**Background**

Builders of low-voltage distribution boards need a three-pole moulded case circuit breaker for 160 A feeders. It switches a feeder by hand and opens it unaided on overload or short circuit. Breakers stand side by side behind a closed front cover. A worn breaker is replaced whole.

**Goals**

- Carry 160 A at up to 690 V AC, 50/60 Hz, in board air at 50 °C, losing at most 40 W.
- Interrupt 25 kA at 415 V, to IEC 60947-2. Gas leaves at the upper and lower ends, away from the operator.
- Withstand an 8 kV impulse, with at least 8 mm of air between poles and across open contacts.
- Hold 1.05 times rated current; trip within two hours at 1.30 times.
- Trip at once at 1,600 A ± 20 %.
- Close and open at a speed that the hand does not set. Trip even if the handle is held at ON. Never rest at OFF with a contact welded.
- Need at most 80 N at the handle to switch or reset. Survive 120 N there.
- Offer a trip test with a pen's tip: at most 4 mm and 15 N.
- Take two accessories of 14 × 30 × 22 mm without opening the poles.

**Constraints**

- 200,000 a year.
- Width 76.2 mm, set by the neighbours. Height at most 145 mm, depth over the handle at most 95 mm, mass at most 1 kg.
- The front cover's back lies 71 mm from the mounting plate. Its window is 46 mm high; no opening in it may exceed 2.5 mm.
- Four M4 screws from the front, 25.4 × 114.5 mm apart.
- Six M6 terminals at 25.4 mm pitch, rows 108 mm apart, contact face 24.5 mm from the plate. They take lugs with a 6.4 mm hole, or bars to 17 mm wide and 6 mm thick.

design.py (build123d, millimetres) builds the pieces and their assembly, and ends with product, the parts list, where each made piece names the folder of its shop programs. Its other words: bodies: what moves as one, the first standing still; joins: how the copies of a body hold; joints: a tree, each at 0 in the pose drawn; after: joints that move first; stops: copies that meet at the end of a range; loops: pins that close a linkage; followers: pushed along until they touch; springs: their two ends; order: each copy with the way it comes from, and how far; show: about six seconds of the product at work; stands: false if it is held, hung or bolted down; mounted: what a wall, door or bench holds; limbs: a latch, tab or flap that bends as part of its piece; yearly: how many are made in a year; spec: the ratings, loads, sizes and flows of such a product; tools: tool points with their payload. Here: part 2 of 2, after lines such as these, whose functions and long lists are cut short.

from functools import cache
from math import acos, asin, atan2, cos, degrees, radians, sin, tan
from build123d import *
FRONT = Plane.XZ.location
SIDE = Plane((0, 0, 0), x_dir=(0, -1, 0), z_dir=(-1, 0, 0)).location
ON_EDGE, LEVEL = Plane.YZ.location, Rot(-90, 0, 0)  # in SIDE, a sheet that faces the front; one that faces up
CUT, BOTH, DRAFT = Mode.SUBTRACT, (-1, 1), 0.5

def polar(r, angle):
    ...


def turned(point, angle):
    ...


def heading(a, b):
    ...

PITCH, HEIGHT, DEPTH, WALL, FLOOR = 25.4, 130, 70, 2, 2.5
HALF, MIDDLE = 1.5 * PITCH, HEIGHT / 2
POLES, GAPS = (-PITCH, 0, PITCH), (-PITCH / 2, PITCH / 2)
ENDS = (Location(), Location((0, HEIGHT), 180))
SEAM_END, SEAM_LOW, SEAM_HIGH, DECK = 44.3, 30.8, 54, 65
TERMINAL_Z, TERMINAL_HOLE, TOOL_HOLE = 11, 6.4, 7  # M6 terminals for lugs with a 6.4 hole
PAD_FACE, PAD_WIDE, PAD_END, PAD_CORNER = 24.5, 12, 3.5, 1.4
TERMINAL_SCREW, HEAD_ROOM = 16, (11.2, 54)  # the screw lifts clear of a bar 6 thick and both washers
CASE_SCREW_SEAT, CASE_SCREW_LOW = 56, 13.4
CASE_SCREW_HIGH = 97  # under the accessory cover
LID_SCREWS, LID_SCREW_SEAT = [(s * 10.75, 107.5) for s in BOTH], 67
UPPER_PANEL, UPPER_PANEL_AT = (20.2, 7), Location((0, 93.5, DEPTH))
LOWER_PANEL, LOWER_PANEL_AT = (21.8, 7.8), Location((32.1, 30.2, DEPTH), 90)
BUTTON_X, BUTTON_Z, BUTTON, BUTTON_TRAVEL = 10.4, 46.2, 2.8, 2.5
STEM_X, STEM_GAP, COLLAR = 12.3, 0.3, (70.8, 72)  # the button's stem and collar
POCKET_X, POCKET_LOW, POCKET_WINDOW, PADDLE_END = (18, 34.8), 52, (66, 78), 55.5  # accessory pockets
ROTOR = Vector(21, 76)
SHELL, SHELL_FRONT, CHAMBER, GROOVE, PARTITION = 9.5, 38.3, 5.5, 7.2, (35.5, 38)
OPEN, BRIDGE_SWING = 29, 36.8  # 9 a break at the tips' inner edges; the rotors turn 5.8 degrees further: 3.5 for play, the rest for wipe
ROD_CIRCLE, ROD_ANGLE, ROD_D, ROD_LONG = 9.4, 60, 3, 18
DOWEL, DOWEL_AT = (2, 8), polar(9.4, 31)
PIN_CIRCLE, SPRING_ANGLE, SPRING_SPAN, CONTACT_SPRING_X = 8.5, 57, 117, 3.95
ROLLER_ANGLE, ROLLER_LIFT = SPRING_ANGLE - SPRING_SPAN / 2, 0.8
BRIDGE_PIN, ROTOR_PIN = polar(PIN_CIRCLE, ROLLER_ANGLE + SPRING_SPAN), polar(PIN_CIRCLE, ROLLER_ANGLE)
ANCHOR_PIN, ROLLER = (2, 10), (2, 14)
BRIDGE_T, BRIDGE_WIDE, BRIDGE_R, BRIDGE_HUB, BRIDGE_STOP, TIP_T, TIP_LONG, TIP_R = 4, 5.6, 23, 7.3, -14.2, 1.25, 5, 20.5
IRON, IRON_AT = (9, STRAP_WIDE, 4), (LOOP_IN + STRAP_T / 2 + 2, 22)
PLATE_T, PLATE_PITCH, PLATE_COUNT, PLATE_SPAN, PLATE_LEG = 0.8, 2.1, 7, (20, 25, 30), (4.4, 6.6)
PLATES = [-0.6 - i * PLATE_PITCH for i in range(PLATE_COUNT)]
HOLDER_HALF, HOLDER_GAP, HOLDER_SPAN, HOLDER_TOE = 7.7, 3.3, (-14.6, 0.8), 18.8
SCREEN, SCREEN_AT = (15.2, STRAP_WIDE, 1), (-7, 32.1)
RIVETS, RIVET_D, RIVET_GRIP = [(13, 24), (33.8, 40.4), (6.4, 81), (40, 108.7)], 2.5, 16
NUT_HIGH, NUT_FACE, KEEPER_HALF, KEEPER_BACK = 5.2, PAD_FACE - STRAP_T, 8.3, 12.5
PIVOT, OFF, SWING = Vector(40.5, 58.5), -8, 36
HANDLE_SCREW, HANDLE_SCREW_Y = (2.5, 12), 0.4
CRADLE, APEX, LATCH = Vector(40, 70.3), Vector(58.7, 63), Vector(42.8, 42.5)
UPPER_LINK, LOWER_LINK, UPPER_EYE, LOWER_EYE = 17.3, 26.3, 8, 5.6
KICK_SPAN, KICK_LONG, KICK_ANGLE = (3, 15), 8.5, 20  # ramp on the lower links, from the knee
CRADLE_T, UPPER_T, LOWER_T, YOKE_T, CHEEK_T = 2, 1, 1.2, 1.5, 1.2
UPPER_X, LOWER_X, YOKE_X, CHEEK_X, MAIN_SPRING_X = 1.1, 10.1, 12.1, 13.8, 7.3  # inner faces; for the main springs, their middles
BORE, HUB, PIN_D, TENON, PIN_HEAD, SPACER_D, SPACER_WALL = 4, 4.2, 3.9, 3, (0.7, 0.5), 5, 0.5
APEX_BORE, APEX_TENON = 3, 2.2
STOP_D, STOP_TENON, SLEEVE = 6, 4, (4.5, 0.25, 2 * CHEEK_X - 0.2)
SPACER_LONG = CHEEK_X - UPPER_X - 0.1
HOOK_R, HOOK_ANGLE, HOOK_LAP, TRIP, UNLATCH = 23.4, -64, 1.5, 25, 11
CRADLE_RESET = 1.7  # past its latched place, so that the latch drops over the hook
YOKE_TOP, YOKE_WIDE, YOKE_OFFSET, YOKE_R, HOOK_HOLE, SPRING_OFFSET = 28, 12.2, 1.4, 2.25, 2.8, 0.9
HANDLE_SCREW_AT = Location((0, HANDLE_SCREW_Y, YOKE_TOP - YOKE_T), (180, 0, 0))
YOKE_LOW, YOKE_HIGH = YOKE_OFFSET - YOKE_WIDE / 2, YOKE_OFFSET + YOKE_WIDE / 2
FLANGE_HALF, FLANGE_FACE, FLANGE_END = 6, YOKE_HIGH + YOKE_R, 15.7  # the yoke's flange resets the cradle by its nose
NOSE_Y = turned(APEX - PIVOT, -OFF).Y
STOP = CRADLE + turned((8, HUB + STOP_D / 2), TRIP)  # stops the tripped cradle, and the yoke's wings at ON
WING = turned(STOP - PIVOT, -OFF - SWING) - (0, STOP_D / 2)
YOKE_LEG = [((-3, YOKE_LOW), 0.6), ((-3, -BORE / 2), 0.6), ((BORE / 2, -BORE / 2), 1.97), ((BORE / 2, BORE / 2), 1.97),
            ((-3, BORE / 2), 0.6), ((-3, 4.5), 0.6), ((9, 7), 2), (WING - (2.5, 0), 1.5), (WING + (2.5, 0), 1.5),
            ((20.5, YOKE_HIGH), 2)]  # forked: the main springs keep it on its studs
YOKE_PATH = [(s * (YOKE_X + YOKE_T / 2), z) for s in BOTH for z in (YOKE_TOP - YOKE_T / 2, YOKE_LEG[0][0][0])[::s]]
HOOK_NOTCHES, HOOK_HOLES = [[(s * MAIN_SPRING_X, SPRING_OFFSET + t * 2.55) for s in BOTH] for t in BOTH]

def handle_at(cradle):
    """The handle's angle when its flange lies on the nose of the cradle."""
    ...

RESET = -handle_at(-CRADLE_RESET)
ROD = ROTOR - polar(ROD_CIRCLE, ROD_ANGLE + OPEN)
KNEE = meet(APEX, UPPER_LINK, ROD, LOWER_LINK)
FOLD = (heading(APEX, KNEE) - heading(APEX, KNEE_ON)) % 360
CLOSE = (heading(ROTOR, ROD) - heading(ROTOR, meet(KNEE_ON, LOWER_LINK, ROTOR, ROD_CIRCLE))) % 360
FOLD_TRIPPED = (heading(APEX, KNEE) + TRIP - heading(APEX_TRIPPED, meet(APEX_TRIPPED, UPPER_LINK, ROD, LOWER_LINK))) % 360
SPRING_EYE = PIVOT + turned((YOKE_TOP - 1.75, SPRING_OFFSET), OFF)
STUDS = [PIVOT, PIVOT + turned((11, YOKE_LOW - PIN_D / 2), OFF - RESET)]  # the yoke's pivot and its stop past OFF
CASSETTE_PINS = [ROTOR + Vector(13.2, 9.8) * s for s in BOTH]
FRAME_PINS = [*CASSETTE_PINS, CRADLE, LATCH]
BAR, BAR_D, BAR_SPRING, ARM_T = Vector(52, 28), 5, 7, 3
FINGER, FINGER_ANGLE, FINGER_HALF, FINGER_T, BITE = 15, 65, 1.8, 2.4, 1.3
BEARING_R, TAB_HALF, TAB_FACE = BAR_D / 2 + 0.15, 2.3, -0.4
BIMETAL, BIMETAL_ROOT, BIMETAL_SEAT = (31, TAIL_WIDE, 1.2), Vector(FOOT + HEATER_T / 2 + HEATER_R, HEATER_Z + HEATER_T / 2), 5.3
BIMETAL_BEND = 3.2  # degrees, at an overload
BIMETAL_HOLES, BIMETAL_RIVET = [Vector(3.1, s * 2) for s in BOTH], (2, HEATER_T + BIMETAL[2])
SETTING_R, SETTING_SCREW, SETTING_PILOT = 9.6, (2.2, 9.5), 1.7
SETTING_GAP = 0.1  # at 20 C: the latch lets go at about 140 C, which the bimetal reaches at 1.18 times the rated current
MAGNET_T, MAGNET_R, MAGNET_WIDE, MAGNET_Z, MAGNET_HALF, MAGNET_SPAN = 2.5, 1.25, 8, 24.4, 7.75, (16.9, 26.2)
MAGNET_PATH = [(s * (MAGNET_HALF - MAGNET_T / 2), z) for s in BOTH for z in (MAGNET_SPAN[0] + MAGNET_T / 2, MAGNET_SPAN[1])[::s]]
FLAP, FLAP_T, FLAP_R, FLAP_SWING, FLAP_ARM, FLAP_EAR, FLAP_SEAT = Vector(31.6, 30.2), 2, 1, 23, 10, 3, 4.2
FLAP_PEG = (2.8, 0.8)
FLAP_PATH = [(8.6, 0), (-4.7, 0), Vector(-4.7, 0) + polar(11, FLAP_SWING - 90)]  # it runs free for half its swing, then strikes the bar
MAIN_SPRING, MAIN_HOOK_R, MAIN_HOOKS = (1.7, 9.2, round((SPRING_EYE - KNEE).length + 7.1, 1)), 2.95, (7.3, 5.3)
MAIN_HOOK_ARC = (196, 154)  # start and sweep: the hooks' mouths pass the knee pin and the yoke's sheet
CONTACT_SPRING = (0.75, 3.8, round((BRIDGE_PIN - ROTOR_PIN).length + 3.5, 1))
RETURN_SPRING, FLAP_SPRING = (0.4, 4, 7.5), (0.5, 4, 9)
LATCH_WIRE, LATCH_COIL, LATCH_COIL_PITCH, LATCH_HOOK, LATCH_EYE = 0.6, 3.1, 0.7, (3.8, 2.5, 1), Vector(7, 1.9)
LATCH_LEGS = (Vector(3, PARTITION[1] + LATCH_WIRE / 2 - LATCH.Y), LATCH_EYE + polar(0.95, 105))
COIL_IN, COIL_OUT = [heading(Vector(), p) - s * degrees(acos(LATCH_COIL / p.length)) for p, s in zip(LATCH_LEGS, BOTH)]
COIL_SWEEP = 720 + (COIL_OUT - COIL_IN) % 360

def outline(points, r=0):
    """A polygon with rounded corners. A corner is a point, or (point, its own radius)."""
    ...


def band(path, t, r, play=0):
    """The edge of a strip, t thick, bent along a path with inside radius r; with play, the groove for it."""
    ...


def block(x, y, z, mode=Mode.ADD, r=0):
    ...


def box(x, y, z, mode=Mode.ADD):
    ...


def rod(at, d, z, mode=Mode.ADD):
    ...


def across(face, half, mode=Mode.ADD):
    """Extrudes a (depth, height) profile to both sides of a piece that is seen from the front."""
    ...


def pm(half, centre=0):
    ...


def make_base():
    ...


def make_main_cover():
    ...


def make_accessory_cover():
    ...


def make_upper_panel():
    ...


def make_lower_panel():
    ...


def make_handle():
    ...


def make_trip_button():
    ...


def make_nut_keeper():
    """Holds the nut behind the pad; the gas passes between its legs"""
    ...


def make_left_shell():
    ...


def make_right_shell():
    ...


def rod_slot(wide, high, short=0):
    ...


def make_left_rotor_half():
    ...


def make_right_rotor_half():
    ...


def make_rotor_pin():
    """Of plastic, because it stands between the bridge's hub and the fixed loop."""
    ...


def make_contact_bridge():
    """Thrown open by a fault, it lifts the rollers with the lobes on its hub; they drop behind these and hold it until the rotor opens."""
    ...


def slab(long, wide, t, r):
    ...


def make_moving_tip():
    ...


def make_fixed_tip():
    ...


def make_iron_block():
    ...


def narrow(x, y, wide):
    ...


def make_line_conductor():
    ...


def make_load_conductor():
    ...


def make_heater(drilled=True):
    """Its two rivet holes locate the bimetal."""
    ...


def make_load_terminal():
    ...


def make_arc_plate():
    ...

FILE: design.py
def make_chute_holder():
    """The plates' legs are pressed into its cheeks, which shield them from the tips and give off gas that cools the arc."""
    (toe, shoulder, end), (inner, outer) = PLATE_SPAN, PLATE_LEG
    stack = (PLATES[-1] - PLATE_T / 2 - 0.1, 2)
    with BuildPart() as p:
        block(pm(HOLDER_HALF), HOLDER_SPAN, (end, HOLDER_TOE))
        block(pm(outer + 0.1), stack, (end, shoulder), CUT)
        block(pm(HOLDER_GAP), stack, (shoulder, HOLDER_TOE), CUT)
        box(pm(HOLDER_GAP - 0.1), (HOLDER_SPAN[0], PLATES[-1]), (HOLDER_TOE, toe + 1), CUT)
        with Locations(*[(0, b) for b in PLATES]):
            for s in BOTH:
                box((s * (inner + 0.03), s * (outer - 0.03)), pm(PLATE_T / 2), (toe, shoulder), CUT)
    return p.part


def make_vent_screen():
    with BuildPart() as p:
        with BuildSketch():
            Rectangle(*SCREEN[:2])
            with GridLocations(6.1, 0, 2, 1):
                SlotOverall(7.9, 3, rotation=90, mode=CUT)
        extrude(amount=SCREEN[2] / 2, both=True)
    return p.part


# ---- Toggle mechanism
def make_side_plate():
    with BuildPart() as p:
        extrude(outline([(3.5, 61.5), (31, 56.5), (38.9, 48), (38.9, 38.7), (47, 38.7), (55, 47), (55, 76), (47, 86), (37, 90), (17.5, 90),
                         (15, 77), (3.5, 70.5)], 3), CHEEK_T)
        for at in (*FRAME_PINS, *STUDS):
            rod(at, TENON, (0, CHEEK_T), CUT)
        rod(STOP, STOP_TENON, (0, CHEEK_T), CUT)
        with Locations(ROTOR), PolarLocations(0, 2):  # the slots' ends stop the coupling pins at OFF
            add(rod_slot(ROD_D + 0.6, CHEEK_T, short=1.8), mode=CUT)
    return p.part


def make_handle_yoke(drilled=True):
    middle, flange = YOKE_TOP - YOKE_T / 2, FLANGE_FACE + YOKE_T / 2
    with BuildPart() as p:
        extrude(Plane.XZ * band(YOKE_PATH, YOKE_T, YOKE_R), WING.Y + 1, both=True)
        across(outline([(YOKE_TOP, YOKE_LOW), *YOKE_LEG, (YOKE_TOP, YOKE_HIGH)]), CHEEK_X, Mode.INTERSECT)
        across(band([(middle, YOKE_HIGH - 1), (middle, flange), (FLANGE_END, flange)], YOKE_T, YOKE_R), FLANGE_HALF)
        for x, y in HOOK_NOTCHES:  # open to the edge, where the springs' hooks go in
            rod((x, y), HOOK_HOLE, (0, YOKE_TOP), CUT)
            box(pm(HOOK_HOLE / 2, x), (YOKE_LOW, y), (0, YOKE_TOP), CUT)
        if drilled:
            with Locations(HANDLE_SCREW_AT):
                CounterSinkHole(TENON / 2, HANDLE_SCREW[0], YOKE_T, 90)
            for at in HOOK_HOLES:
                rod(at, HOOK_HOLE, (0, YOKE_TOP), CUT)
    return p.part


def make_cradle():
    """Its hook lies behind the latch's tip, and its round nose carries the toggle."""
    tail = HOOK_ANGLE - TRIP - 2  # keeps the latch open while tripped
    apex, nose = APEX - CRADLE, FLANGE_FACE - NOSE_Y
    with BuildPart() as p:
        with BuildSketch():
            add(outline([((-HUB, -HUB), 4), ((3.9, -HUB), 2), ((3.9, -10), 5), ((8.2, -18.5), 2), polar(19.9, tail), polar(HOOK_R, tail),
                         (polar(HOOK_R + 0.1, (HOOK_ANGLE + tail) / 2), 18), (polar(HOOK_R, HOOK_ANGLE), 0.4), (polar(HOOK_R - HOOK_LAP - 0.6, HOOK_ANGLE), 0.4),
                         ((15, -17), 3), (apex + polar(nose, -35), 0), (apex + polar(nose, 90), 0), ((11.3, apex.Y + nose), 2),
                         ((9.6, -1.5), 2), ((8.9, HUB), 0.6), ((-HUB, HUB), 4)], 1))
            with Locations(apex):
                Circle(nose)
                Circle(APEX_BORE / 2, mode=CUT)
            Circle(BORE / 2, mode=CUT)
        extrude(amount=CRADLE_T / 2, both=True)
    return p.part


def make_latch():
    """The cradle's hook pushes it open. Its heel stands on the trip bar's finger with under a quarter of that force,
    and the lip beside the heel stops the bar, which sets the bite."""
    hub = CRADLE - LATCH
    tip = hub + polar(HOOK_R - HOOK_LAP, HOOK_ANGLE)
    heel, root, lip, toe = [BAR - LATCH + turned((FINGER - back, side), FINGER_ANGLE)
                            for back, side in ((0, BITE / 2), (0, -BITE / 2), (2, -BITE / 2), (2, -2.7))]
    with BuildPart() as p:
        extrude(outline([((-HUB, HUB), 4), ((-HUB, -HUB), 4), ((2, -HUB), 4), ((4.5, -1.7), 2), ((10.4, -1.7), 2), (10.6, 3), (heel.X, 3),
                         (heel, 0.2), (root, 0.15), (lip, 0.4), toe, ((19, 2), 3), ((17.5, 6.2), 3), ((11.5, 6.2), 2),
                         (tip + polar(1.8, HOOK_ANGLE + 75), 0.6), (tip, 0.4), (hub + polar(HOOK_R + 0.8, HOOK_ANGLE), 0.5),
                         ((2.5, HUB - 0.2), 5)], 1), CRADLE_T / 2, both=True)
        rod((0, 0), BORE, pm(CRADLE_T), CUT)
        rod(LATCH_EYE, 2.5, pm(CRADLE_T), CUT)
    return p.part


def make_upper_link():
    """The knee pin is pressed into its big eye, so that the springs' hooks hardly turn on the pin."""
    with BuildPart() as p:
        with BuildSketch():
            add(outline([((-2.4, -2.3), 2.3), (UPPER_LINK, -UPPER_EYE / 2), (UPPER_LINK, UPPER_EYE / 2), ((-2.4, 2.3), 2.3)]))
            with Locations((UPPER_LINK, 0)):
                Circle(UPPER_EYE / 2)
                Circle(PIN_D / 2 - 0.04, mode=CUT)
            Rectangle(2 * UPPER_LINK + 7, UPPER_EYE + 1, mode=Mode.INTERSECT)  # a flat that clears the cassette
            Circle(APEX_TENON / 2, mode=CUT)
        extrude(amount=UPPER_T / 2, both=True)
    return p.part


def make_lower_link():
    """At a trip its ramp runs onto the cradle pin's spacer and kicks the knee out, even if the handle is held at ON."""
    foot, heel = [Vector(x, -LOWER_EYE / 2) for x in KICK_SPAN]
    with BuildPart() as p:
        with BuildSketch() as s:
            SlotCenterPoint((LOWER_LINK / 2, 0), (0, 0), LOWER_EYE)
            add(outline([foot, (foot + polar(KICK_LONG, -KICK_ANGLE), 2), heel]))
            fillet([s.vertices().sort_by_distance(at)[0] for at in (foot, heel)], 3)
            with Locations((0, 0), (LOWER_LINK, 0)):
                Circle(ROD_D / 2 + 0.06, mode=CUT)
        extrude(amount=LOWER_T / 2, both=True)
    return p.part


def shouldered_pin(half, sheet, riveted, ends=BOTH, d=PIN_D, tenon=TENON, swell=0.1):
    """A pin whose tenons are riveted over sheets; before that they are thinner by the swell, longer, and chamfered."""
    head, high = tenon + 2 * PIN_HEAD[0], PIN_HEAD[1]
    with BuildPart() as p:
        Cylinder(d / 2, 2 * half)
        for s in ends:
            if riveted:
                rod((0, 0), tenon, (0, s * (half + sheet)))
                rod((0, 0), head, (s * (half + sheet), s * (half + sheet + high)))
            else:
                rod((0, 0), tenon - swell, (0, s * (half + (sheet * tenon**2 + high * head**2) / (tenon - swell) ** 2)))
                chamfer(p.edges().sort_by(Axis.Z)[::s][-1], 0.3)
    return p.part


def make_stop_pin(riveted=True):
    return shouldered_pin(CHEEK_X, CHEEK_T, riveted, d=STOP_D, tenon=STOP_TENON)


def make_frame_pin(riveted=True):
    return shouldered_pin(CHEEK_X, CHEEK_T, riveted)


def make_knee_pin(riveted=True):
    """The lower links turn on its hard tenons; only the soft tips are spun over."""
    return shouldered_pin(LOWER_X - 0.1, LOWER_T + 0.2, riveted, swell=0)


def make_link_pin(riveted=True):
    return shouldered_pin(UPPER_X, UPPER_T, riveted, d=APEX_BORE - 0.1, tenon=APEX_TENON)


def make_yoke_stud(riveted=True):
    return shouldered_pin((CHEEK_X - YOKE_X) / 2, CHEEK_T, riveted, ends=[1])


def tube(d, wall, long):
    with BuildPart() as p:
        rod((0, 0), d, (0, long))
        rod((0, 0), d - 2 * wall, (0, long), CUT)
    return p.part


def make_spacer():
    return tube(SPACER_D, SPACER_WALL, SPACER_LONG)


def make_pin_sleeve():
    """Insulates a frame pin where it crosses the cassette's seam."""
    return tube(*SLEEVE)


def coil(wire, outside, long):
    return tube(outside, wire, long)


def make_main_spring():
    wire, outside, long = MAIN_SPRING
    with BuildPart() as p:
        with BuildLine(Plane.XZ) as hook:
            loop = CenterArc((0, MAIN_HOOK_R + wire / 2), MAIN_HOOK_R, *MAIN_HOOK_ARC)
            Line(loop @ 1, loop @ 1 + (loop % 1) * 4.4)
        with BuildSketch(Plane(hook.wire() @ 0, z_dir=hook.wire() % 0)):
            Circle(wire / 2)
        sweep()
        add(Pos(Z=long) * Rot(Y=180) * p.part)
        add(Pos(Z=MAIN_HOOKS[0]) * coil(wire, outside, long - sum(MAIN_HOOKS)))
    return p.part


def make_contact_spring():
    return coil(*CONTACT_SPRING)


def make_return_spring():
    return coil(*RETURN_SPRING)


def make_flap_spring():
    return coil(*FLAP_SPRING)


def make_latch_spring():
    """Its foot stands on the cassette, and its leg is hooked through the latch's eye."""
    rise = Vector(0, 0, LATCH_COIL_PITCH * COIL_SWEEP / 360)
    start, eye, (wide, toe, r) = polar(LATCH_COIL, COIL_OUT) + rise, LATCH_LEGS[1] + rise, LATCH_HOOK
    with BuildPart() as p:
        add(Pos(Z=-LATCH_COIL_PITCH / 2) * tube(2 * LATCH_COIL + LATCH_COIL_PITCH, LATCH_COIL_PITCH, rise.Z + LATCH_COIL_PITCH))
        with BuildLine(mode=Mode.PRIVATE):
            foot = Line(polar(LATCH_COIL, COIL_IN), LATCH_LEGS[0])
            hook = FilletPolyline(start, eye, eye + (0, 0, wide), eye + (0, 0, wide) + polar(toe, heading(eye, start)), radius=r)
        for leg in (foot, hook):
            with BuildSketch(Plane(leg @ 0, z_dir=leg % 0)):
                Circle(LATCH_WIRE / 2)
            sweep(path=leg)
    return p.part


# ---- Trip unit
def make_bimetal():
    with BuildPart() as p:
        add(Pos(BIMETAL[0] / 2, 0, BIMETAL[2] / 2) * slab(*BIMETAL, 1))
        with Locations(*BIMETAL_HOLES):
            Hole(BIMETAL_RIVET[0] / 2 + 0.05)
    return p.part


def make_magnet_yoke():
    with BuildPart() as p:
        extrude(Plane.XZ * band(MAGNET_PATH, MAGNET_T, MAGNET_R), MAGNET_WIDE / 2, both=True)
    return p.part


def make_flap():
    with BuildPart() as p:
        extrude(band(FLAP_PATH, FLAP_T, FLAP_R), MAGNET_HALF, both=True)
        narrow((FLAP_EAR / 2, 10), pm(FLAP_T), FLAP_ARM)  # leaves the ears on which it hinges
        narrow((-6, -FLAP_EAR / 2), pm(FLAP_T), FLAP_ARM)
        with Locations(Location(FLAP_PATH[1], FLAP_SWING)):
            narrow(pm(FLAP_T), pm(3.2), FLAP_ARM)
        with Locations(Plane.XZ.location):  # half-sheared peg that seats the spring
            rod((FLAP_SEAT, 0), FLAP_PEG[0], (0, FLAP_T / 2 + FLAP_PEG[1]))
            rod((FLAP_SEAT, 0), FLAP_PEG[0], (-FLAP_T, FLAP_PEG[1] - FLAP_T / 2), CUT)
    return p.part


def make_trip_bar():
    finger = [((0, -BITE / 2), 0), ((FINGER, -BITE / 2), 0.2), ((FINGER, FINGER_T - BITE / 2), 0), ((0, FINGER_T - BITE / 2), 0)]
    with BuildPart() as p:
        Cylinder(BAR_D / 2, 2 * (HALF - WALL - 0.3), rotation=(0, 90, 0))
        with GridLocations(PITCH, 0, 3, 1):  # bosses for the calibration screws, and tabs for the flaps
            block(pm(TAB_HALF), (TAB_FACE - 3.6, TAB_FACE), (0, -SETTING_R - 2.4))
            block(pm(TAB_HALF), (TAB_FACE - 2.6, TAB_FACE), (0, -13.7))
            with Locations((0, 0, -SETTING_R)):
                Cylinder(SETTING_PILOT / 2, 10, rotation=(90, 0, 0), mode=CUT)
        across(outline([(turned(at, FINGER_ANGLE), r) for at, r in finger]), FINGER_HALF)  # under the latch's heel
        for s in BOTH:  # arm for the button and the spring, and paddles for releases in the accessory pockets
            box((GAPS[1], GAPS[1] + 2.8), (0, BAR_SPRING + 1), (0, s * ARM_T / 2))
            box(pm(1.5, STEM_X - 0.3), (BAR_SPRING, BUTTON_Z - BAR.Y + 1), (0, s * ARM_T / 2))
            rod((GAPS[1], BAR_SPRING), 4.8, (0, s * ARM_T / 2))
            box(pm(1.2, s * PITCH), (0, PADDLE_END - BAR.Y), pm(1.2))
        rod((GAPS[1], BAR_SPRING), 2.6, (0, -ARM_T))
    return p.part


# ---- Bought parts
def make_tapping_screw(d, long):
    with BuildPart() as p:
        rod((0, 0), 1.9 * d, (0, 0.83 * d))
        fillet(p.edges().sort_by(Axis.Z)[-1], 0.45 * d)
        with PolarLocations(0, 2, angular_range=180):
            box(pm(0.55 * d), pm(0.12 * d), (0.35 * d, d), CUT)
        with PolarLocations(0, 2, 45, 180):  # Pozidriv ticks
            box(pm(0.4 * d), pm(0.03 * d), (0.7 * d, d), CUT)
        rod((0, 0), d, (0, -long))
        chamfer(p.edges().sort_by(Axis.Z)[0], 0.35 * d)
    return p.part


def hex_socket(af, z):
    with BuildSketch() as s:
        RegularPolygon(af / 2, 6, major_radius=False)
    extrude(Pos(Z=z[0]) * s.sketch, z[1] - z[0], mode=CUT)


def make_terminal_screw():
    with BuildPart() as p:
        with BuildSketch(Plane.XZ):
            with BuildLine():
                Polyline((2.4, 3.3), (0, 3.3), (0, -TERMINAL_SCREW), (2.4, -TERMINAL_SCREW), (3, 0.6 - TERMINAL_SCREW), (3, 0), (5.25, 0), (5.25, 0.5))
                RadiusArc((5.25, 0.5), (2.4, 3.3), -6)
            make_face()
        revolve(axis=Axis.Z)
        hex_socket(4, (1.2, 3.3))
    return p.part


def make_terminal_nut():
    with BuildPart() as p:
        with BuildSketch():
            RegularPolygon(5, 6, major_radius=False)
            Circle(3, mode=CUT)
        extrude(amount=NUT_HIGH)
    return p.part


def make_handle_screw():
    d, long = HANDLE_SCREW
    with BuildPart() as p:
        with BuildSketch(Plane.XZ):
            Polygon((0, 0), (0, -long), (0.1, -long), (d / 2, 3 - long), (d / 2, -d / 2), (d, 0), align=None)
        revolve(axis=Axis.Z)
        with PolarLocations(0, 2, angular_range=180):
            box(pm(1.1), pm(0.3), (-1, 0), CUT)
    return p.part


def make_pin(d, long):
    with BuildPart() as p:
        rod((0, 0), d, (0, long))
        chamfer(p.edges().filter_by(GeomType.CIRCLE), d / 10)
    return p.part


def make_rivet(d, grip):
    with BuildPart() as p:
        rod((0, 0), d, (0, -grip))
        for z in ((0, 0.6 * d), (-grip, -grip - 0.6 * d)):
            rod((0, 0), 1.75 * d, z)
        fillet([p.edges().sort_by(Axis.Z)[i] for i in (0, -1)], 0.58 * d)
    return p.part


# ---- Places
def side(at, x=0, angle=0):
    return SIDE * Location(Vector(at) - (0, 0, x), angle)


def point(at, x=0):
    return list(side(at, x).position)


def hooked(a, b, x, spring):
    """A tension spring whose hooks lie round a and b."""
    return side((a + b) / 2, x, heading(a, b)) * Plane.YZ.location * Pos(Z=-spring[2] / 2)


HANDLE_AT = FRONT * Location((0, PIVOT.Y, PIVOT.X), (-OFF, 0, 0))
TERMINALS = [FRONT * end * Pos(x, TERMINAL_Z) for end in ENDS for x in POLES]
BREAKS = [side(ROTOR, x, angle) for x in POLES for angle in (0, 180)]
SPRING_PINS = [[ROTOR + turned(pin, OPEN + angle) for pin in (ROTOR_PIN, BRIDGE_PIN)] for angle in (0, 180)]
CONTACT_SPRINGS = [(a, b, x + s * CONTACT_SPRING_X) for x in POLES for a, b in SPRING_PINS for s in BOTH]
FLAP_SPRINGS = [side(FLAP + (FLAP_SEAT, -FLAP_T / 2 - FLAP_SPRING[2]), x) * LEVEL for x in POLES]
RETURN_SPRINGS = [FRONT * Pos(GAPS[1], BAR.Y + BAR_SPRING, BAR.X - ARM_T / 2 - RETURN_SPRING[2]),
                  FRONT * Pos(STEM_X, BUTTON_Z, COLLAR[0] - RETURN_SPRING[2])]
LATCH_SPRING_X = 4

if __name__ == "__main__":
    left_shell, right_shell, left_half, right_half = make_left_shell(), make_right_shell(), make_left_rotor_half(), make_right_rotor_half()
    line_conductor, load_conductor, heater = make_line_conductor(), make_load_conductor(), make_heater()
    bridge, holder = make_contact_bridge(), make_chute_holder()
    setting_screw = make_tapping_screw(*SETTING_SCREW)
    arc_plate, keeper, flap, terminal_screw = make_arc_plate(), make_nut_keeper(), make_flap(), make_terminal_screw()
    assembly = Compound(children=[
        FRONT * make_base(),  # Base-1
        FRONT * make_main_cover(),  # Main cover-1
        FRONT * make_accessory_cover(),  # Accessory cover-1
        FRONT * UPPER_PANEL_AT * Rot(X=90) * make_upper_panel(),  # Upper panel-1
        FRONT * LOWER_PANEL_AT * Rot(X=90) * make_lower_panel(),  # Lower panel-1
        HANDLE_AT * make_handle(),  # Handle-1
        HANDLE_AT * HANDLE_SCREW_AT * make_handle_screw(),  # Handle screw-1
        FRONT * Pos(BUTTON_X, BUTTON_Z) * make_trip_button(),  # Trip button-1
        *[FRONT * Pos(*at, LID_SCREW_SEAT) * make_tapping_screw(3.5, 13) for at in LID_SCREWS],  # Cover screw
        *[FRONT * Pos(x, CASE_SCREW_LOW, CASE_SCREW_SEAT) * make_tapping_screw(2.9, 13) for x in GAPS],  # Lower case screw
        *[FRONT * Pos(x, CASE_SCREW_HIGH, SHELL_FRONT + WALL) * make_tapping_screw(2.9, 19) for x in GAPS],  # Upper case screw
        *[at * keeper for at in TERMINALS],  # Nut keeper
        *[at * Pos(Z=NUT_FACE - NUT_HIGH) * make_terminal_nut() for at in TERMINALS],  # Terminal nut
        *[at * Pos(Z=PAD_FACE) * tube(12, 2.8, 1.6) for at in TERMINALS],  # Washer
        *[at * Pos(Z=PAD_FACE + 1.6) * tube(12, 2.8, 0.5) for at in TERMINALS],  # Spring washer
        *[at * Pos(Z=PAD_FACE + 2.1) * terminal_screw for at in TERMINALS],  # Terminal screw
        *[side((0, 0), x) * left_shell for x in POLES],  # Left shell
        *[side((0, 0), x) * right_shell for x in POLES],  # Right shell
        *[side(at, x - RIVET_GRIP / 2) * make_rivet(RIVET_D, RIVET_GRIP) for x in POLES for at in RIVETS],  # Rivet
        *[side((0, 0), x) * line_conductor for x in POLES],  # Line conductor
        *[side((0, 0), x) * load_conductor for x in POLES],  # Load conductor
        *[at * Pos(1.5 * TIP_T, TIP_R) * ON_EDGE * make_fixed_tip() for at in BREAKS],  # Fixed tip
        *[at * Pos(IRON_AT) * ON_EDGE * make_iron_block() for at in BREAKS],  # Iron block
        *[at * Plane.ZX.location * holder for at in BREAKS],  # Chute holder
        *[at * Pos(X=b) * ON_EDGE * arc_plate for at in BREAKS for b in PLATES],  # Arc plate
        *[at * Pos(SCREEN_AT) * LEVEL * make_vent_screen() for at in BREAKS],  # Vent screen
        *[side(ROTOR, x, OPEN) * left_half for x in POLES],  # Left rotor half
        *[side(ROTOR, x, OPEN) * right_half for x in POLES],  # Right rotor half
        *[at * Rot(Z=OPEN) * Pos(DOWEL_AT - (0, 0, DOWEL[1] / 2)) * make_rotor_pin() for at in BREAKS],  # Rotor pin
        *[side(ROTOR, x, OPEN) * bridge for x in POLES],  # Contact bridge
        *[at * Rot(Z=OPEN) * Pos(TIP_T / 2, TIP_R) * ON_EDGE * make_moving_tip() for at in BREAKS],  # Moving tip
        *[side(at, x + ROLLER[1] / 2) * make_pin(*ROLLER) for x in POLES for at, _ in SPRING_PINS],  # Roller
        *[side(at, x + ANCHOR_PIN[1] / 2) * make_pin(*ANCHOR_PIN) for x in POLES for _, at in SPRING_PINS],  # Anchor pin
        *[hooked(*at, CONTACT_SPRING) * make_contact_spring() for at in CONTACT_SPRINGS],  # Contact spring
        *[side(at, x + ROD_LONG / 2) * make_pin(ROD_D, ROD_LONG) for x in GAPS for at in (ROD, ROTOR * 2 - ROD)],  # Coupling pin
        *[side((0, 0), x) * make_side_plate() for x in (-CHEEK_X, CHEEK_X + CHEEK_T)],  # Side plate
        *[side(at) * make_frame_pin() for at in FRAME_PINS],  # Frame pin
        *[side(at, SLEEVE[2] / 2) * make_pin_sleeve() for at in CASSETTE_PINS],  # Pin sleeve
        side(STOP) * make_stop_pin(),  # Stop pin-1
        *[side(at) * Rot(Y=angle) * Pos(Z=(CHEEK_X + YOKE_X) / 2) * make_yoke_stud() for at in STUDS for angle in (0, 180)],  # Yoke stud
        *[side(at, x) * make_spacer() for at in (CRADLE, LATCH) for x in (-UPPER_X, UPPER_X + SPACER_LONG)],  # Spacer
        HANDLE_AT * make_handle_yoke(),  # Handle yoke-1
        side(CRADLE) * make_cradle(),  # Cradle-1
        side(APEX) * make_link_pin(),  # Link pin-1
        *[side(APEX, s * (UPPER_X + UPPER_T / 2), heading(APEX, KNEE)) * make_upper_link() for s in BOTH],  # Upper link
        side(KNEE) * make_knee_pin(),  # Knee pin-1
        *[side(KNEE, s * (LOWER_X + LOWER_T / 2), heading(KNEE, ROD)) * make_lower_link() for s in BOTH],  # Lower link
        *[hooked(KNEE, SPRING_EYE, s * MAIN_SPRING_X, MAIN_SPRING) * Rot(Z=90 - 90 * s) * make_main_spring() for s in BOTH],  # Main spring
        side(LATCH) * make_latch(),  # Latch-1
        side(LATCH, LATCH_SPRING_X) * make_latch_spring(),  # Latch spring-1
        *[side((0, 0), x) * heater for x in POLES],  # Heater
        *[FRONT * Pos(x, 0, NUT_FACE) * make_load_terminal() for x in POLES],  # Load terminal
        *[side(BIMETAL_ROOT, x) * LEVEL * make_bimetal() for x in POLES],  # Bimetal
        *[side(BIMETAL_ROOT, x) * LEVEL * Pos(at + (0, 0, BIMETAL[2])) * make_rivet(*BIMETAL_RIVET) for x in POLES for at in BIMETAL_HOLES],  # Bimetal rivet
        *[side((BAR.X - SETTING_R, BIMETAL_ROOT.Y - SETTING_GAP - SETTING_SCREW[1]), x, 180) * LEVEL * setting_screw for x in POLES],  # Calibration screw
        *[FRONT * Pos(x, MAGNET_Z) * make_magnet_yoke() for x in POLES],  # Magnet yoke
        *[side(FLAP, x) * flap for x in POLES],  # Flap
        FRONT * Pos(0, BAR.Y, BAR.X) * make_trip_bar(),  # Trip bar-1
        *[at * make_return_spring() for at in RETURN_SPRINGS],  # Return spring
        *[at * make_flap_spring() for at in FLAP_SPRINGS],  # Flap spring
    ])


# ---- The product
def made(name, material, finish, **more):
    return {name: {"folder": name.lower().replace(" ", "_"), "material": material, "finish": finish, **more}}


def copies(name, count, pole=1):
    return [f"{name}-{(pole - 1) * count + i + 1}" for i in range(count)]


def put(names, way=None, travel=40, **more):
    return {"put": [names] if isinstance(names, str) else names, **({"from": way, "travel": travel} if way else {}), **more}


def hinge(name, on, at, axis, end, x=0, start=0, **more):
    return {"name": name, "type": "hinge", "on": on, "moves": name, "at": point(at, x), "axis": axis, "range": [start, end], **more}


def seated(name, at, spring, body):
    return {"copy": name, "from": ["frame", list(at.position)], "to": [body, list((at * Pos(Z=spring[2])).position)]}


LEFT, RIGHT, FORE, BACK, UP, DOWN = [-1, 0, 0], [1, 0, 0], [0, -1, 0], [0, 1, 0], [0, 0, 1], [0, 0, -1]
NUMBERS = (1, 2, 3)
ROLLERS = [(2 * n - 1 + i, n, x, polar(1, ROLLER_ANGLE + OPEN + 180 * i)) for n, x in zip(NUMBERS, POLES) for i in (0, 1)]
GREY, BLACK, NYLON, PBT, ZINC = "#667684 plastic", "#262626 plastic", "PA6-GF30 V0", "PBT-GF30 V0", "zinc steel"


def cassette_steps(n):
    fixed, moving, springs = copies("Fixed tip", 2, n), copies("Moving tip", 2, n), copies("Contact spring", 4, n)
    return [
        {"group": f"line {n}", "steps": [put(f"Line conductor-{n}"), put(fixed[0], BACK)]},
        {"group": f"load {n}", "steps": [put(f"Load conductor-{n}"), put(fixed[1], FORE), put(f"Heater-{n}", FORE), put(f"Load terminal-{n}", FORE),
                                         put(f"Bimetal-{n}", LEFT), put(copies("Bimetal rivet", 2, n), DOWN), put(f"Magnet yoke-{n}", BACK)]},
        *[{"group": f"chute {i}", "steps": [put(f"Chute holder-{i}"), put(copies("Arc plate", PLATE_COUNT, i), way)]}
          for i, way in ((2 * n - 1, UP), (2 * n, DOWN))],
        # a fixture holds the rollers against their springs until the halves close over them
        {"group": f"rotor {n}", "steps": [
            put(f"Contact bridge-{n}"), put(moving, LEFT), put(copies("Anchor pin", 2, n) + copies("Roller", 2, n), LEFT),
            put(springs[::2], LEFT), put(springs[1::2], RIGHT),
            put(f"Right rotor half-{n}", RIGHT), put(copies("Rotor pin", 2, n), LEFT), put(f"Left rotor half-{n}", LEFT)]},
        {"group": f"cassette {n}", "steps": [
            put(f"Right shell-{n}"),
            *[put(what, LEFT) for what in (f"@line {n}", f"@load {n}", copies("Iron block", 2, n), copies("Vent screen", 2, n),
                                           [f"@rotor {n}", f"@chute {2 * n - 1}", f"@chute {2 * n}"], f"Flap-{n}",
                                           f"Flap spring-{n}", f"Left shell-{n}", copies("Rivet", len(RIVETS), n))]]},
    ]


def close_trip_reset(release):
    moves = [({"handle": SWING}, 0.7), ({"toggle": FOLD, "cradle": 0}, 0.25), (release, 0.6), ({"latch": UNLATCH}, 0.15),
             ({"cradle": TRIP, "toggle": FOLD_TRIPPED, "handle": handle_at(TRIP)}, 0.3), ({"handle": handle_at(TRIP)}, 0.3),
             *[({"cradle": angle, "rotor": 0, "handle": handle_at(angle)}, 0.12) for angle in (19, 13, 8, 3, -CRADLE_RESET)],
             ({"latch": 0}, 0.1), (dict.fromkeys(release, 0), 0.15), ({"cradle": 0, "rotor": 0, "handle": 0}, 0.1)]
    return [{"move": move, "seconds": seconds} for move, seconds in moves]


product = {
    "name": "Three-pole 160 A moulded case circuit breaker",
    "yearly": 200000,
    "pieces": {
        **made("Base", NYLON, BLACK),
        **made("Main cover", NYLON, GREY),
        **made("Accessory cover", "PC V0", GREY),
        **made("Upper panel", "PC V0", GREY),
        **made("Lower panel", "PC V0", GREY),
        **made("Handle", NYLON, BLACK),
        **made("Trip button", "PC V0", GREY),
        **made("Nut keeper", NYLON, BLACK),
        **made("Left shell", "BMC", "#3a3a3a plastic"),
        **made("Right shell", "BMC", "#3a3a3a plastic"),
        **made("Line conductor", "copper ETP", "copper"),
        **made("Load conductor", "copper ETP", "copper"),
        **made("Heater", "nickel silver", "nickel"),
        **made("Load terminal", "copper ETP", "copper"),
        **made("Contact bridge", "copper ETP", "copper"),
        **made("Fixed tip", "silver contact AgSnO2", "silver"),
        **made("Moving tip", "silver contact AgNi", "silver"),
        **made("Iron block", "steel DC01", ZINC),
        **made("Arc plate", "steel DC01", "nickel"),
        **made("Chute holder", NYLON, "#d8d2c0 plastic"),
        **made("Vent screen", "vulcanised fibre", "#8a3b2a plastic"),
        **made("Left rotor half", "BMC", "#d8d2c0 plastic"),
        **made("Right rotor half", "BMC", "#d8d2c0 plastic"),
        **made("Rotor pin", PBT, "#d8d2c0 plastic"),
        **made("Contact spring", "spring steel", "steel"),
        **made("Side plate", "steel DC01", ZINC),
        **made("Frame pin", "case-hardening steel 16MnCr5", "blackened steel", set=True),
        **made("Yoke stud", "case-hardening steel 16MnCr5", "blackened steel", set=True),
        **made("Link pin", "case-hardening steel 16MnCr5", "blackened steel", set=True),
        **made("Knee pin", "case-hardening steel 16MnCr5", "blackened steel", set=True),
        **made("Stop pin", "case-hardening steel 16MnCr5", "blackened steel", set=True),
        **made("Pin sleeve", "polyimide", "#b5651d plastic"),
        **made("Spacer", "stainless steel 304", "stainless steel"),
        **made("Handle yoke", "steel C45", ZINC),
        **made("Cradle", "steel C45", "blackened steel"),
        **made("Latch", "steel C45", "blackened steel"),
        **made("Upper link", "steel DC01", ZINC),
        **made("Lower link", "steel DC01", ZINC),
        **made("Main spring", "spring steel", "steel"),
        **made("Latch spring", "spring steel", "steel", flexible=True),
        **made("Bimetal", "bimetal strip steel", "steel"),
        **made("Magnet yoke", "steel DC01", ZINC),
        **made("Flap", "steel DC01", ZINC),
        **made("Trip bar", PBT, "#d8d2c0 plastic"),
        **made("Return spring", "spring steel", "steel"),
        **made("Flap spring", "spring steel", "steel"),
        "Handle screw": {"bought": "WOOD 2.5x12"},  # a countersunk thread-forming screw for plastics
        "Cover screw": {"bought": "TAPPING 3.5x13", "finish": "blackened steel"},
        "Lower case screw": {"bought": "TAPPING 2.9x13"},
        "Upper case screw": {"bought": "TAPPING 2.9x19"},
        "Terminal screw": {"bought": "ISO7380 M6x16", "finish": ZINC},
        "Terminal nut": {"bought": "ISO4032 M6"},
        "Washer": {"bought": "ISO7089 M6"},
        "Spring washer": {"bought": "DIN137 M6", "finish": ZINC},
        "Rivet": {"bought": "RIVET 2.5x16"},  # 16 is the grip; it is 20 long before it is set
        "Bimetal rivet": {"bought": "RIVET 2x3.2"},
        "Coupling pin": {"bought": "coiled spring pin ISO 8750 3x18", "material": "steel", "grams": 0.7},
        "Anchor pin": {"bought": "centre-grooved pin DIN 1475 2x10", "material": "steel", "grams": 0.25},
        "Roller": {"bought": "ISO2338 2x14"},
        "Calibration screw": {"bought": "TAPPING 2.2x9.5"},  # the thread that it forms in the bar grips it and keeps the setting
    },
    "bodies": {
        "frame": ["Base-1"],
        "handle": ["Handle yoke-1", "Handle-1", "Handle screw-1"],
        "cradle": ["Cradle-1"],
        "toggle": ["Link pin-1", "Knee pin-1", *copies("Upper link", 2)],
        "knee": copies("Lower link", 2),
        "rotor": [*copies("Left rotor half", 3), *copies("Right rotor half", 3), *copies("Rotor pin", 6), *copies("Coupling pin", 4)],
        **{f"bridge {n}": [f"Contact bridge-{n}", *copies("Moving tip", 2, n), *copies("Anchor pin", 2, n)] for n in NUMBERS},
        **{f"roller {i}": [f"Roller-{i}"] for i, *_ in ROLLERS},
        "latch": ["Latch-1"],
        "trip bar": ["Trip bar-1", *copies("Calibration screw", 3)],
        "button": ["Trip button-1"],
        **{f"flap {n}": [f"Flap-{n}"] for n in NUMBERS},
    },
    "joins": [
        ["Upper panel-1", "Accessory cover-1", "snap"], ["Lower panel-1", "Main cover-1", "snap"], ["Accessory cover-1", "Main cover-1", "snap"],
        ["Trip button-1", "Main cover-1", "snap"],
        *[[pin, f"Side plate-{i}", "stake"] for i in (1, 2) for pin in (*copies("Frame pin", 4), "Stop pin-1", f"Yoke stud-{i}", f"Yoke stud-{i + 2}")],
        *[[pin, link, how] for link in copies("Upper link", 2) for pin, how in (("Link pin-1", "stake"), ("Knee pin-1", "press"))],
        *[[pin, half, "press"] for n in (1, 2) for pin in copies("Coupling pin", 2, n) for half in (f"Right rotor half-{n}", f"Left rotor half-{n + 1}")],
        *[[plate, f"Chute holder-{i}", "press"] for i in range(1, 7) for plate in copies("Arc plate", PLATE_COUNT, i)],
        *[join for n in NUMBERS for join in (
            [f"Fixed tip-{2 * n - 1}", f"Line conductor-{n}", "solder"], [f"Fixed tip-{2 * n}", f"Load conductor-{n}", "solder"],
            *[[tip, f"Contact bridge-{n}", "solder"] for tip in copies("Moving tip", 2, n)],
            [f"Heater-{n}", f"Load conductor-{n}", "solder"], [f"Heater-{n}", f"Load terminal-{n}", "solder"],
            *[[pin, f"Contact bridge-{n}", "press"] for pin in copies("Anchor pin", 2, n)],
            *[[pin, f"{hand} rotor half-{n}", "press"] for pin in copies("Rotor pin", 2, n) for hand in ("Left", "Right")])],
    ],

    "joints": [
        hinge("handle", "frame", PIVOT, LEFT, SWING, start=-RESET, after={"cradle": -CRADLE_RESET, "rotor": 0}),
        hinge("cradle", "frame", CRADLE, LEFT, TRIP, start=-CRADLE_RESET, after={"handle": SWING, "button": BUTTON_TRAVEL, "latch": UNLATCH, "rotor": 0}),
        hinge("rotor", "frame", ROTOR, RIGHT, CLOSE, after={"handle": SWING, "cradle": 0}),
        # toggle and knee go below 0 only while the cradle is pushed past its latch
        hinge("toggle", "cradle", APEX, RIGHT, FOLD, start=-1.5, after={"handle": SWING, "cradle": 0}),
        hinge("knee", "toggle", KNEE, LEFT, 54, start=-1, after={"handle": SWING, "cradle": 0}),
        *[hinge(f"bridge {n}", "rotor", ROTOR, LEFT, BRIDGE_SWING, x) for n, x in zip(NUMBERS, POLES)],
        *[{"name": f"roller {i}", "type": "slide", "on": "rotor", "moves": f"roller {i}", "at": point(ROTOR + way * PIN_CIRCLE, x),
           "axis": point(way), "range": [0, ROLLER_LIFT]} for i, n, x, way in ROLLERS],
        hinge("latch", "frame", LATCH, RIGHT, UNLATCH, after={"button": BUTTON_TRAVEL}),
        hinge("trip bar", "frame", BAR, LEFT, 9),
        *[hinge(f"flap {n}", "frame", FLAP, RIGHT, FLAP_SWING, x) for n, x in zip(NUMBERS, POLES)],
        {"name": "button", "type": "slide", "on": "frame", "moves": "button", "at": [STEM_X, -DECK, BUTTON_Z], "axis": BACK, "range": [0, BUTTON_TRAVEL]},
    ],
    "loops": [{"between": ["knee", "rotor"], "at": point(ROD), "axis": RIGHT}],
    "stops": [
        {"joint": "handle", "at": -RESET, "between": ["Handle yoke-1", "Yoke stud-3"]},
        {"joint": "handle", "at": SWING, "between": ["Handle yoke-1", "Stop pin-1"]},
        {"joint": "cradle", "at": TRIP, "between": ["Cradle-1", "Stop pin-1"]},
        {"joint": "rotor", "at": 0, "between": ["Coupling pin-1", "Side plate-1"]},
        {"joint": "trip bar", "at": 0, "between": ["Trip bar-1", "Latch-1"]},
        {"joint": "toggle", "at": FOLD, "between": ["Upper link-1", "Spacer-1"]},
        {"joint": "button", "at": 0, "between": ["Trip button-1", "Accessory cover-1"]},
        {"joint": "button", "at": BUTTON_TRAVEL, "between": ["Trip button-1", "Main cover-1"]},
    ],
    "followers": [
        *[{"joint": f"bridge {n}", "between": [f"Moving tip-{2 * n}", f"Fixed tip-{2 * n}"], "toward": -1} for n in NUMBERS],
        *[{"joint": f"roller {i}", "between": [f"Roller-{i}", f"Contact bridge-{n}"], "toward": -1} for i, n, *_ in ROLLERS],
        {"joint": "trip bar", "between": ["Trip bar-1", "Trip button-1", *copies("Flap", 3)], "toward": -1},
    ],
    "limbs": [{"name": f"bimetal {n}", "of": f"Bimetal-{n}", "box": [[BIMETAL_SEAT, -6, -1], [35, 6, 2]],
               "at": point(BIMETAL_ROOT + (BIMETAL_SEAT, BIMETAL[2] / 2), x),
               "axis": RIGHT, "range": [0, BIMETAL_BEND], "after": {"button": BUTTON_TRAVEL}} for n, x in zip(NUMBERS, POLES)],
    "springs": [
        *[{"copy": f"Main spring-{i}", "from": ["toggle", point(KNEE, s * MAIN_SPRING_X)], "to": ["handle", point(SPRING_EYE, s * MAIN_SPRING_X)]}
          for i, s in enumerate(BOTH, 1)],
        *[{"copy": f"Contact spring-{i + 1}", "from": [f"roller {i // 2 + 1}", point(a, x)], "to": [f"bridge {i // 4 + 1}", point(b, x)]}
          for i, (a, b, x) in enumerate(CONTACT_SPRINGS)],
        *[seated(f"Return spring-{i}", at, RETURN_SPRING, body) for i, at, body in zip(NUMBERS, RETURN_SPRINGS, ("trip bar", "button"))],
        *[seated(f"Flap spring-{n}", at, FLAP_SPRING, f"flap {n}") for n, at in zip(NUMBERS, FLAP_SPRINGS)],
        {"copy": "Latch spring-1", "from": ["frame", point(LATCH + LATCH_LEGS[0], LATCH_SPRING_X)], "to": ["latch", point(LATCH + LATCH_LEGS[1])]},
    ],
    "order": [
        *[step for n in NUMBERS for step in cassette_steps(n)],
        {"group": "linkage", "steps": [put("Cradle-1"), put("Link pin-1", LEFT), put("Upper link-1", LEFT), put("Upper link-2", RIGHT),
                                       put("Knee pin-1", LEFT), put("Lower link-1", LEFT), put("Lower link-2", RIGHT)]},
        {"group": "left plate", "steps": [put("Side plate-1"), put(["Yoke stud-1", "Yoke stud-3"], RIGHT)]},
        {"group": "right plate", "steps": [put("Side plate-2"), put(["Yoke stud-2", "Yoke stud-4", "Frame pin-4", "Stop pin-1"], LEFT),
                                           *[put(what, LEFT) for what in ("Spacer-4", "Latch spring-1", "Latch-1", "Spacer-3")]]},
        {"group": "lever", "steps": [put("Handle yoke-1"), put(copies("Main spring", 2), path=[point(polar(1.5, OFF)), point(polar(30, OFF - 90))]),
                                     put("Handle-1", point(polar(1, OFF))), put("Handle screw-1", point(polar(-1, OFF)))]},
        {"group": "bar", "steps": [put("Trip bar-1"), put(copies("Calibration screw", 3), DOWN)]},
        {"group": "works", "steps": [
            put("@cassette 2"), put(copies("Pin sleeve", 2), LEFT), put(copies("Frame pin", 2), LEFT),
            put("@linkage", FORE, 60), put(copies("Coupling pin", 2), LEFT), put(copies("Coupling pin", 2, 2), RIGHT),
            put("Frame pin-3", LEFT), put("Spacer-1", LEFT), put("Spacer-2", RIGHT),
            put("@right plate", RIGHT), put("@left plate", LEFT), put("@cassette 1", LEFT), put("@cassette 3", RIGHT),
            put("@bar", path=[[-3, 0, 0], [0, -40, 0]])]},  # beside the latch, then along its axis under the lip
        put("Base-1"),
        *[put(what, FORE, 80) for what in (
            copies("Nut keeper", 6), copies("Terminal nut", 6), "Return spring-1", "@works", copies("Washer", 6), copies("Spring washer", 6),
            copies("Terminal screw", 6))],
        put("@lever", point(polar(1, OFF))),  # the main springs hang from it, and are pulled onto the knee pin
        *[put(what, FORE, 80) for what in (
            "Main cover-1", copies("Lower case screw", 2) + copies("Upper case screw", 2), "Return spring-2", "Trip button-1", "Lower panel-1",
            "Accessory cover-1", copies("Cover screw", 2), "Upper panel-1")],
    ],
    "show": [*close_trip_reset({f"flap {n}": FLAP_SWING for n in NUMBERS}), *close_trip_reset({"button": BUTTON_TRAVEL})],
    "stands": False,
    "mounted": ["Base-1"],
    "spec": {
        "volts": 690, "amps": 160, "hz": 50, "bil_kv": 8, "cooling": "AN",
        "ka": 25, "watts_lost": 36,
        "ip": "IP30",  # the front in a door's window; the terminals are open behind it
        "size": [2 * HALF, 85.4, HEIGHT], "grams": 860,
        "mates": [[f"{name}-{n}", "lug M6", [x, -PAD_FACE, z], FORE] for n, x in zip(NUMBERS, POLES)
                  for name, z in (("Line conductor", HEIGHT - TERMINAL_Z), ("Load terminal", TERMINAL_Z))],
        "swap": {"pull": FORE, "grip": "Main cover-1", "release": "terminal screws and four M4 mounting screws", "live": False, "tools": True},
        "work": [{"drive": "button", "by": "finger", "out": "trip bar", "travel": 7.5, "newtons": 85}],  # pressed with a pen's tip
        "hot": {heater: 130 for heater in copies("Heater", 3)},  # at 160 A in a board at 50 C
        "loads": [{"joint": "handle", "newtons": 120}],
    },
}
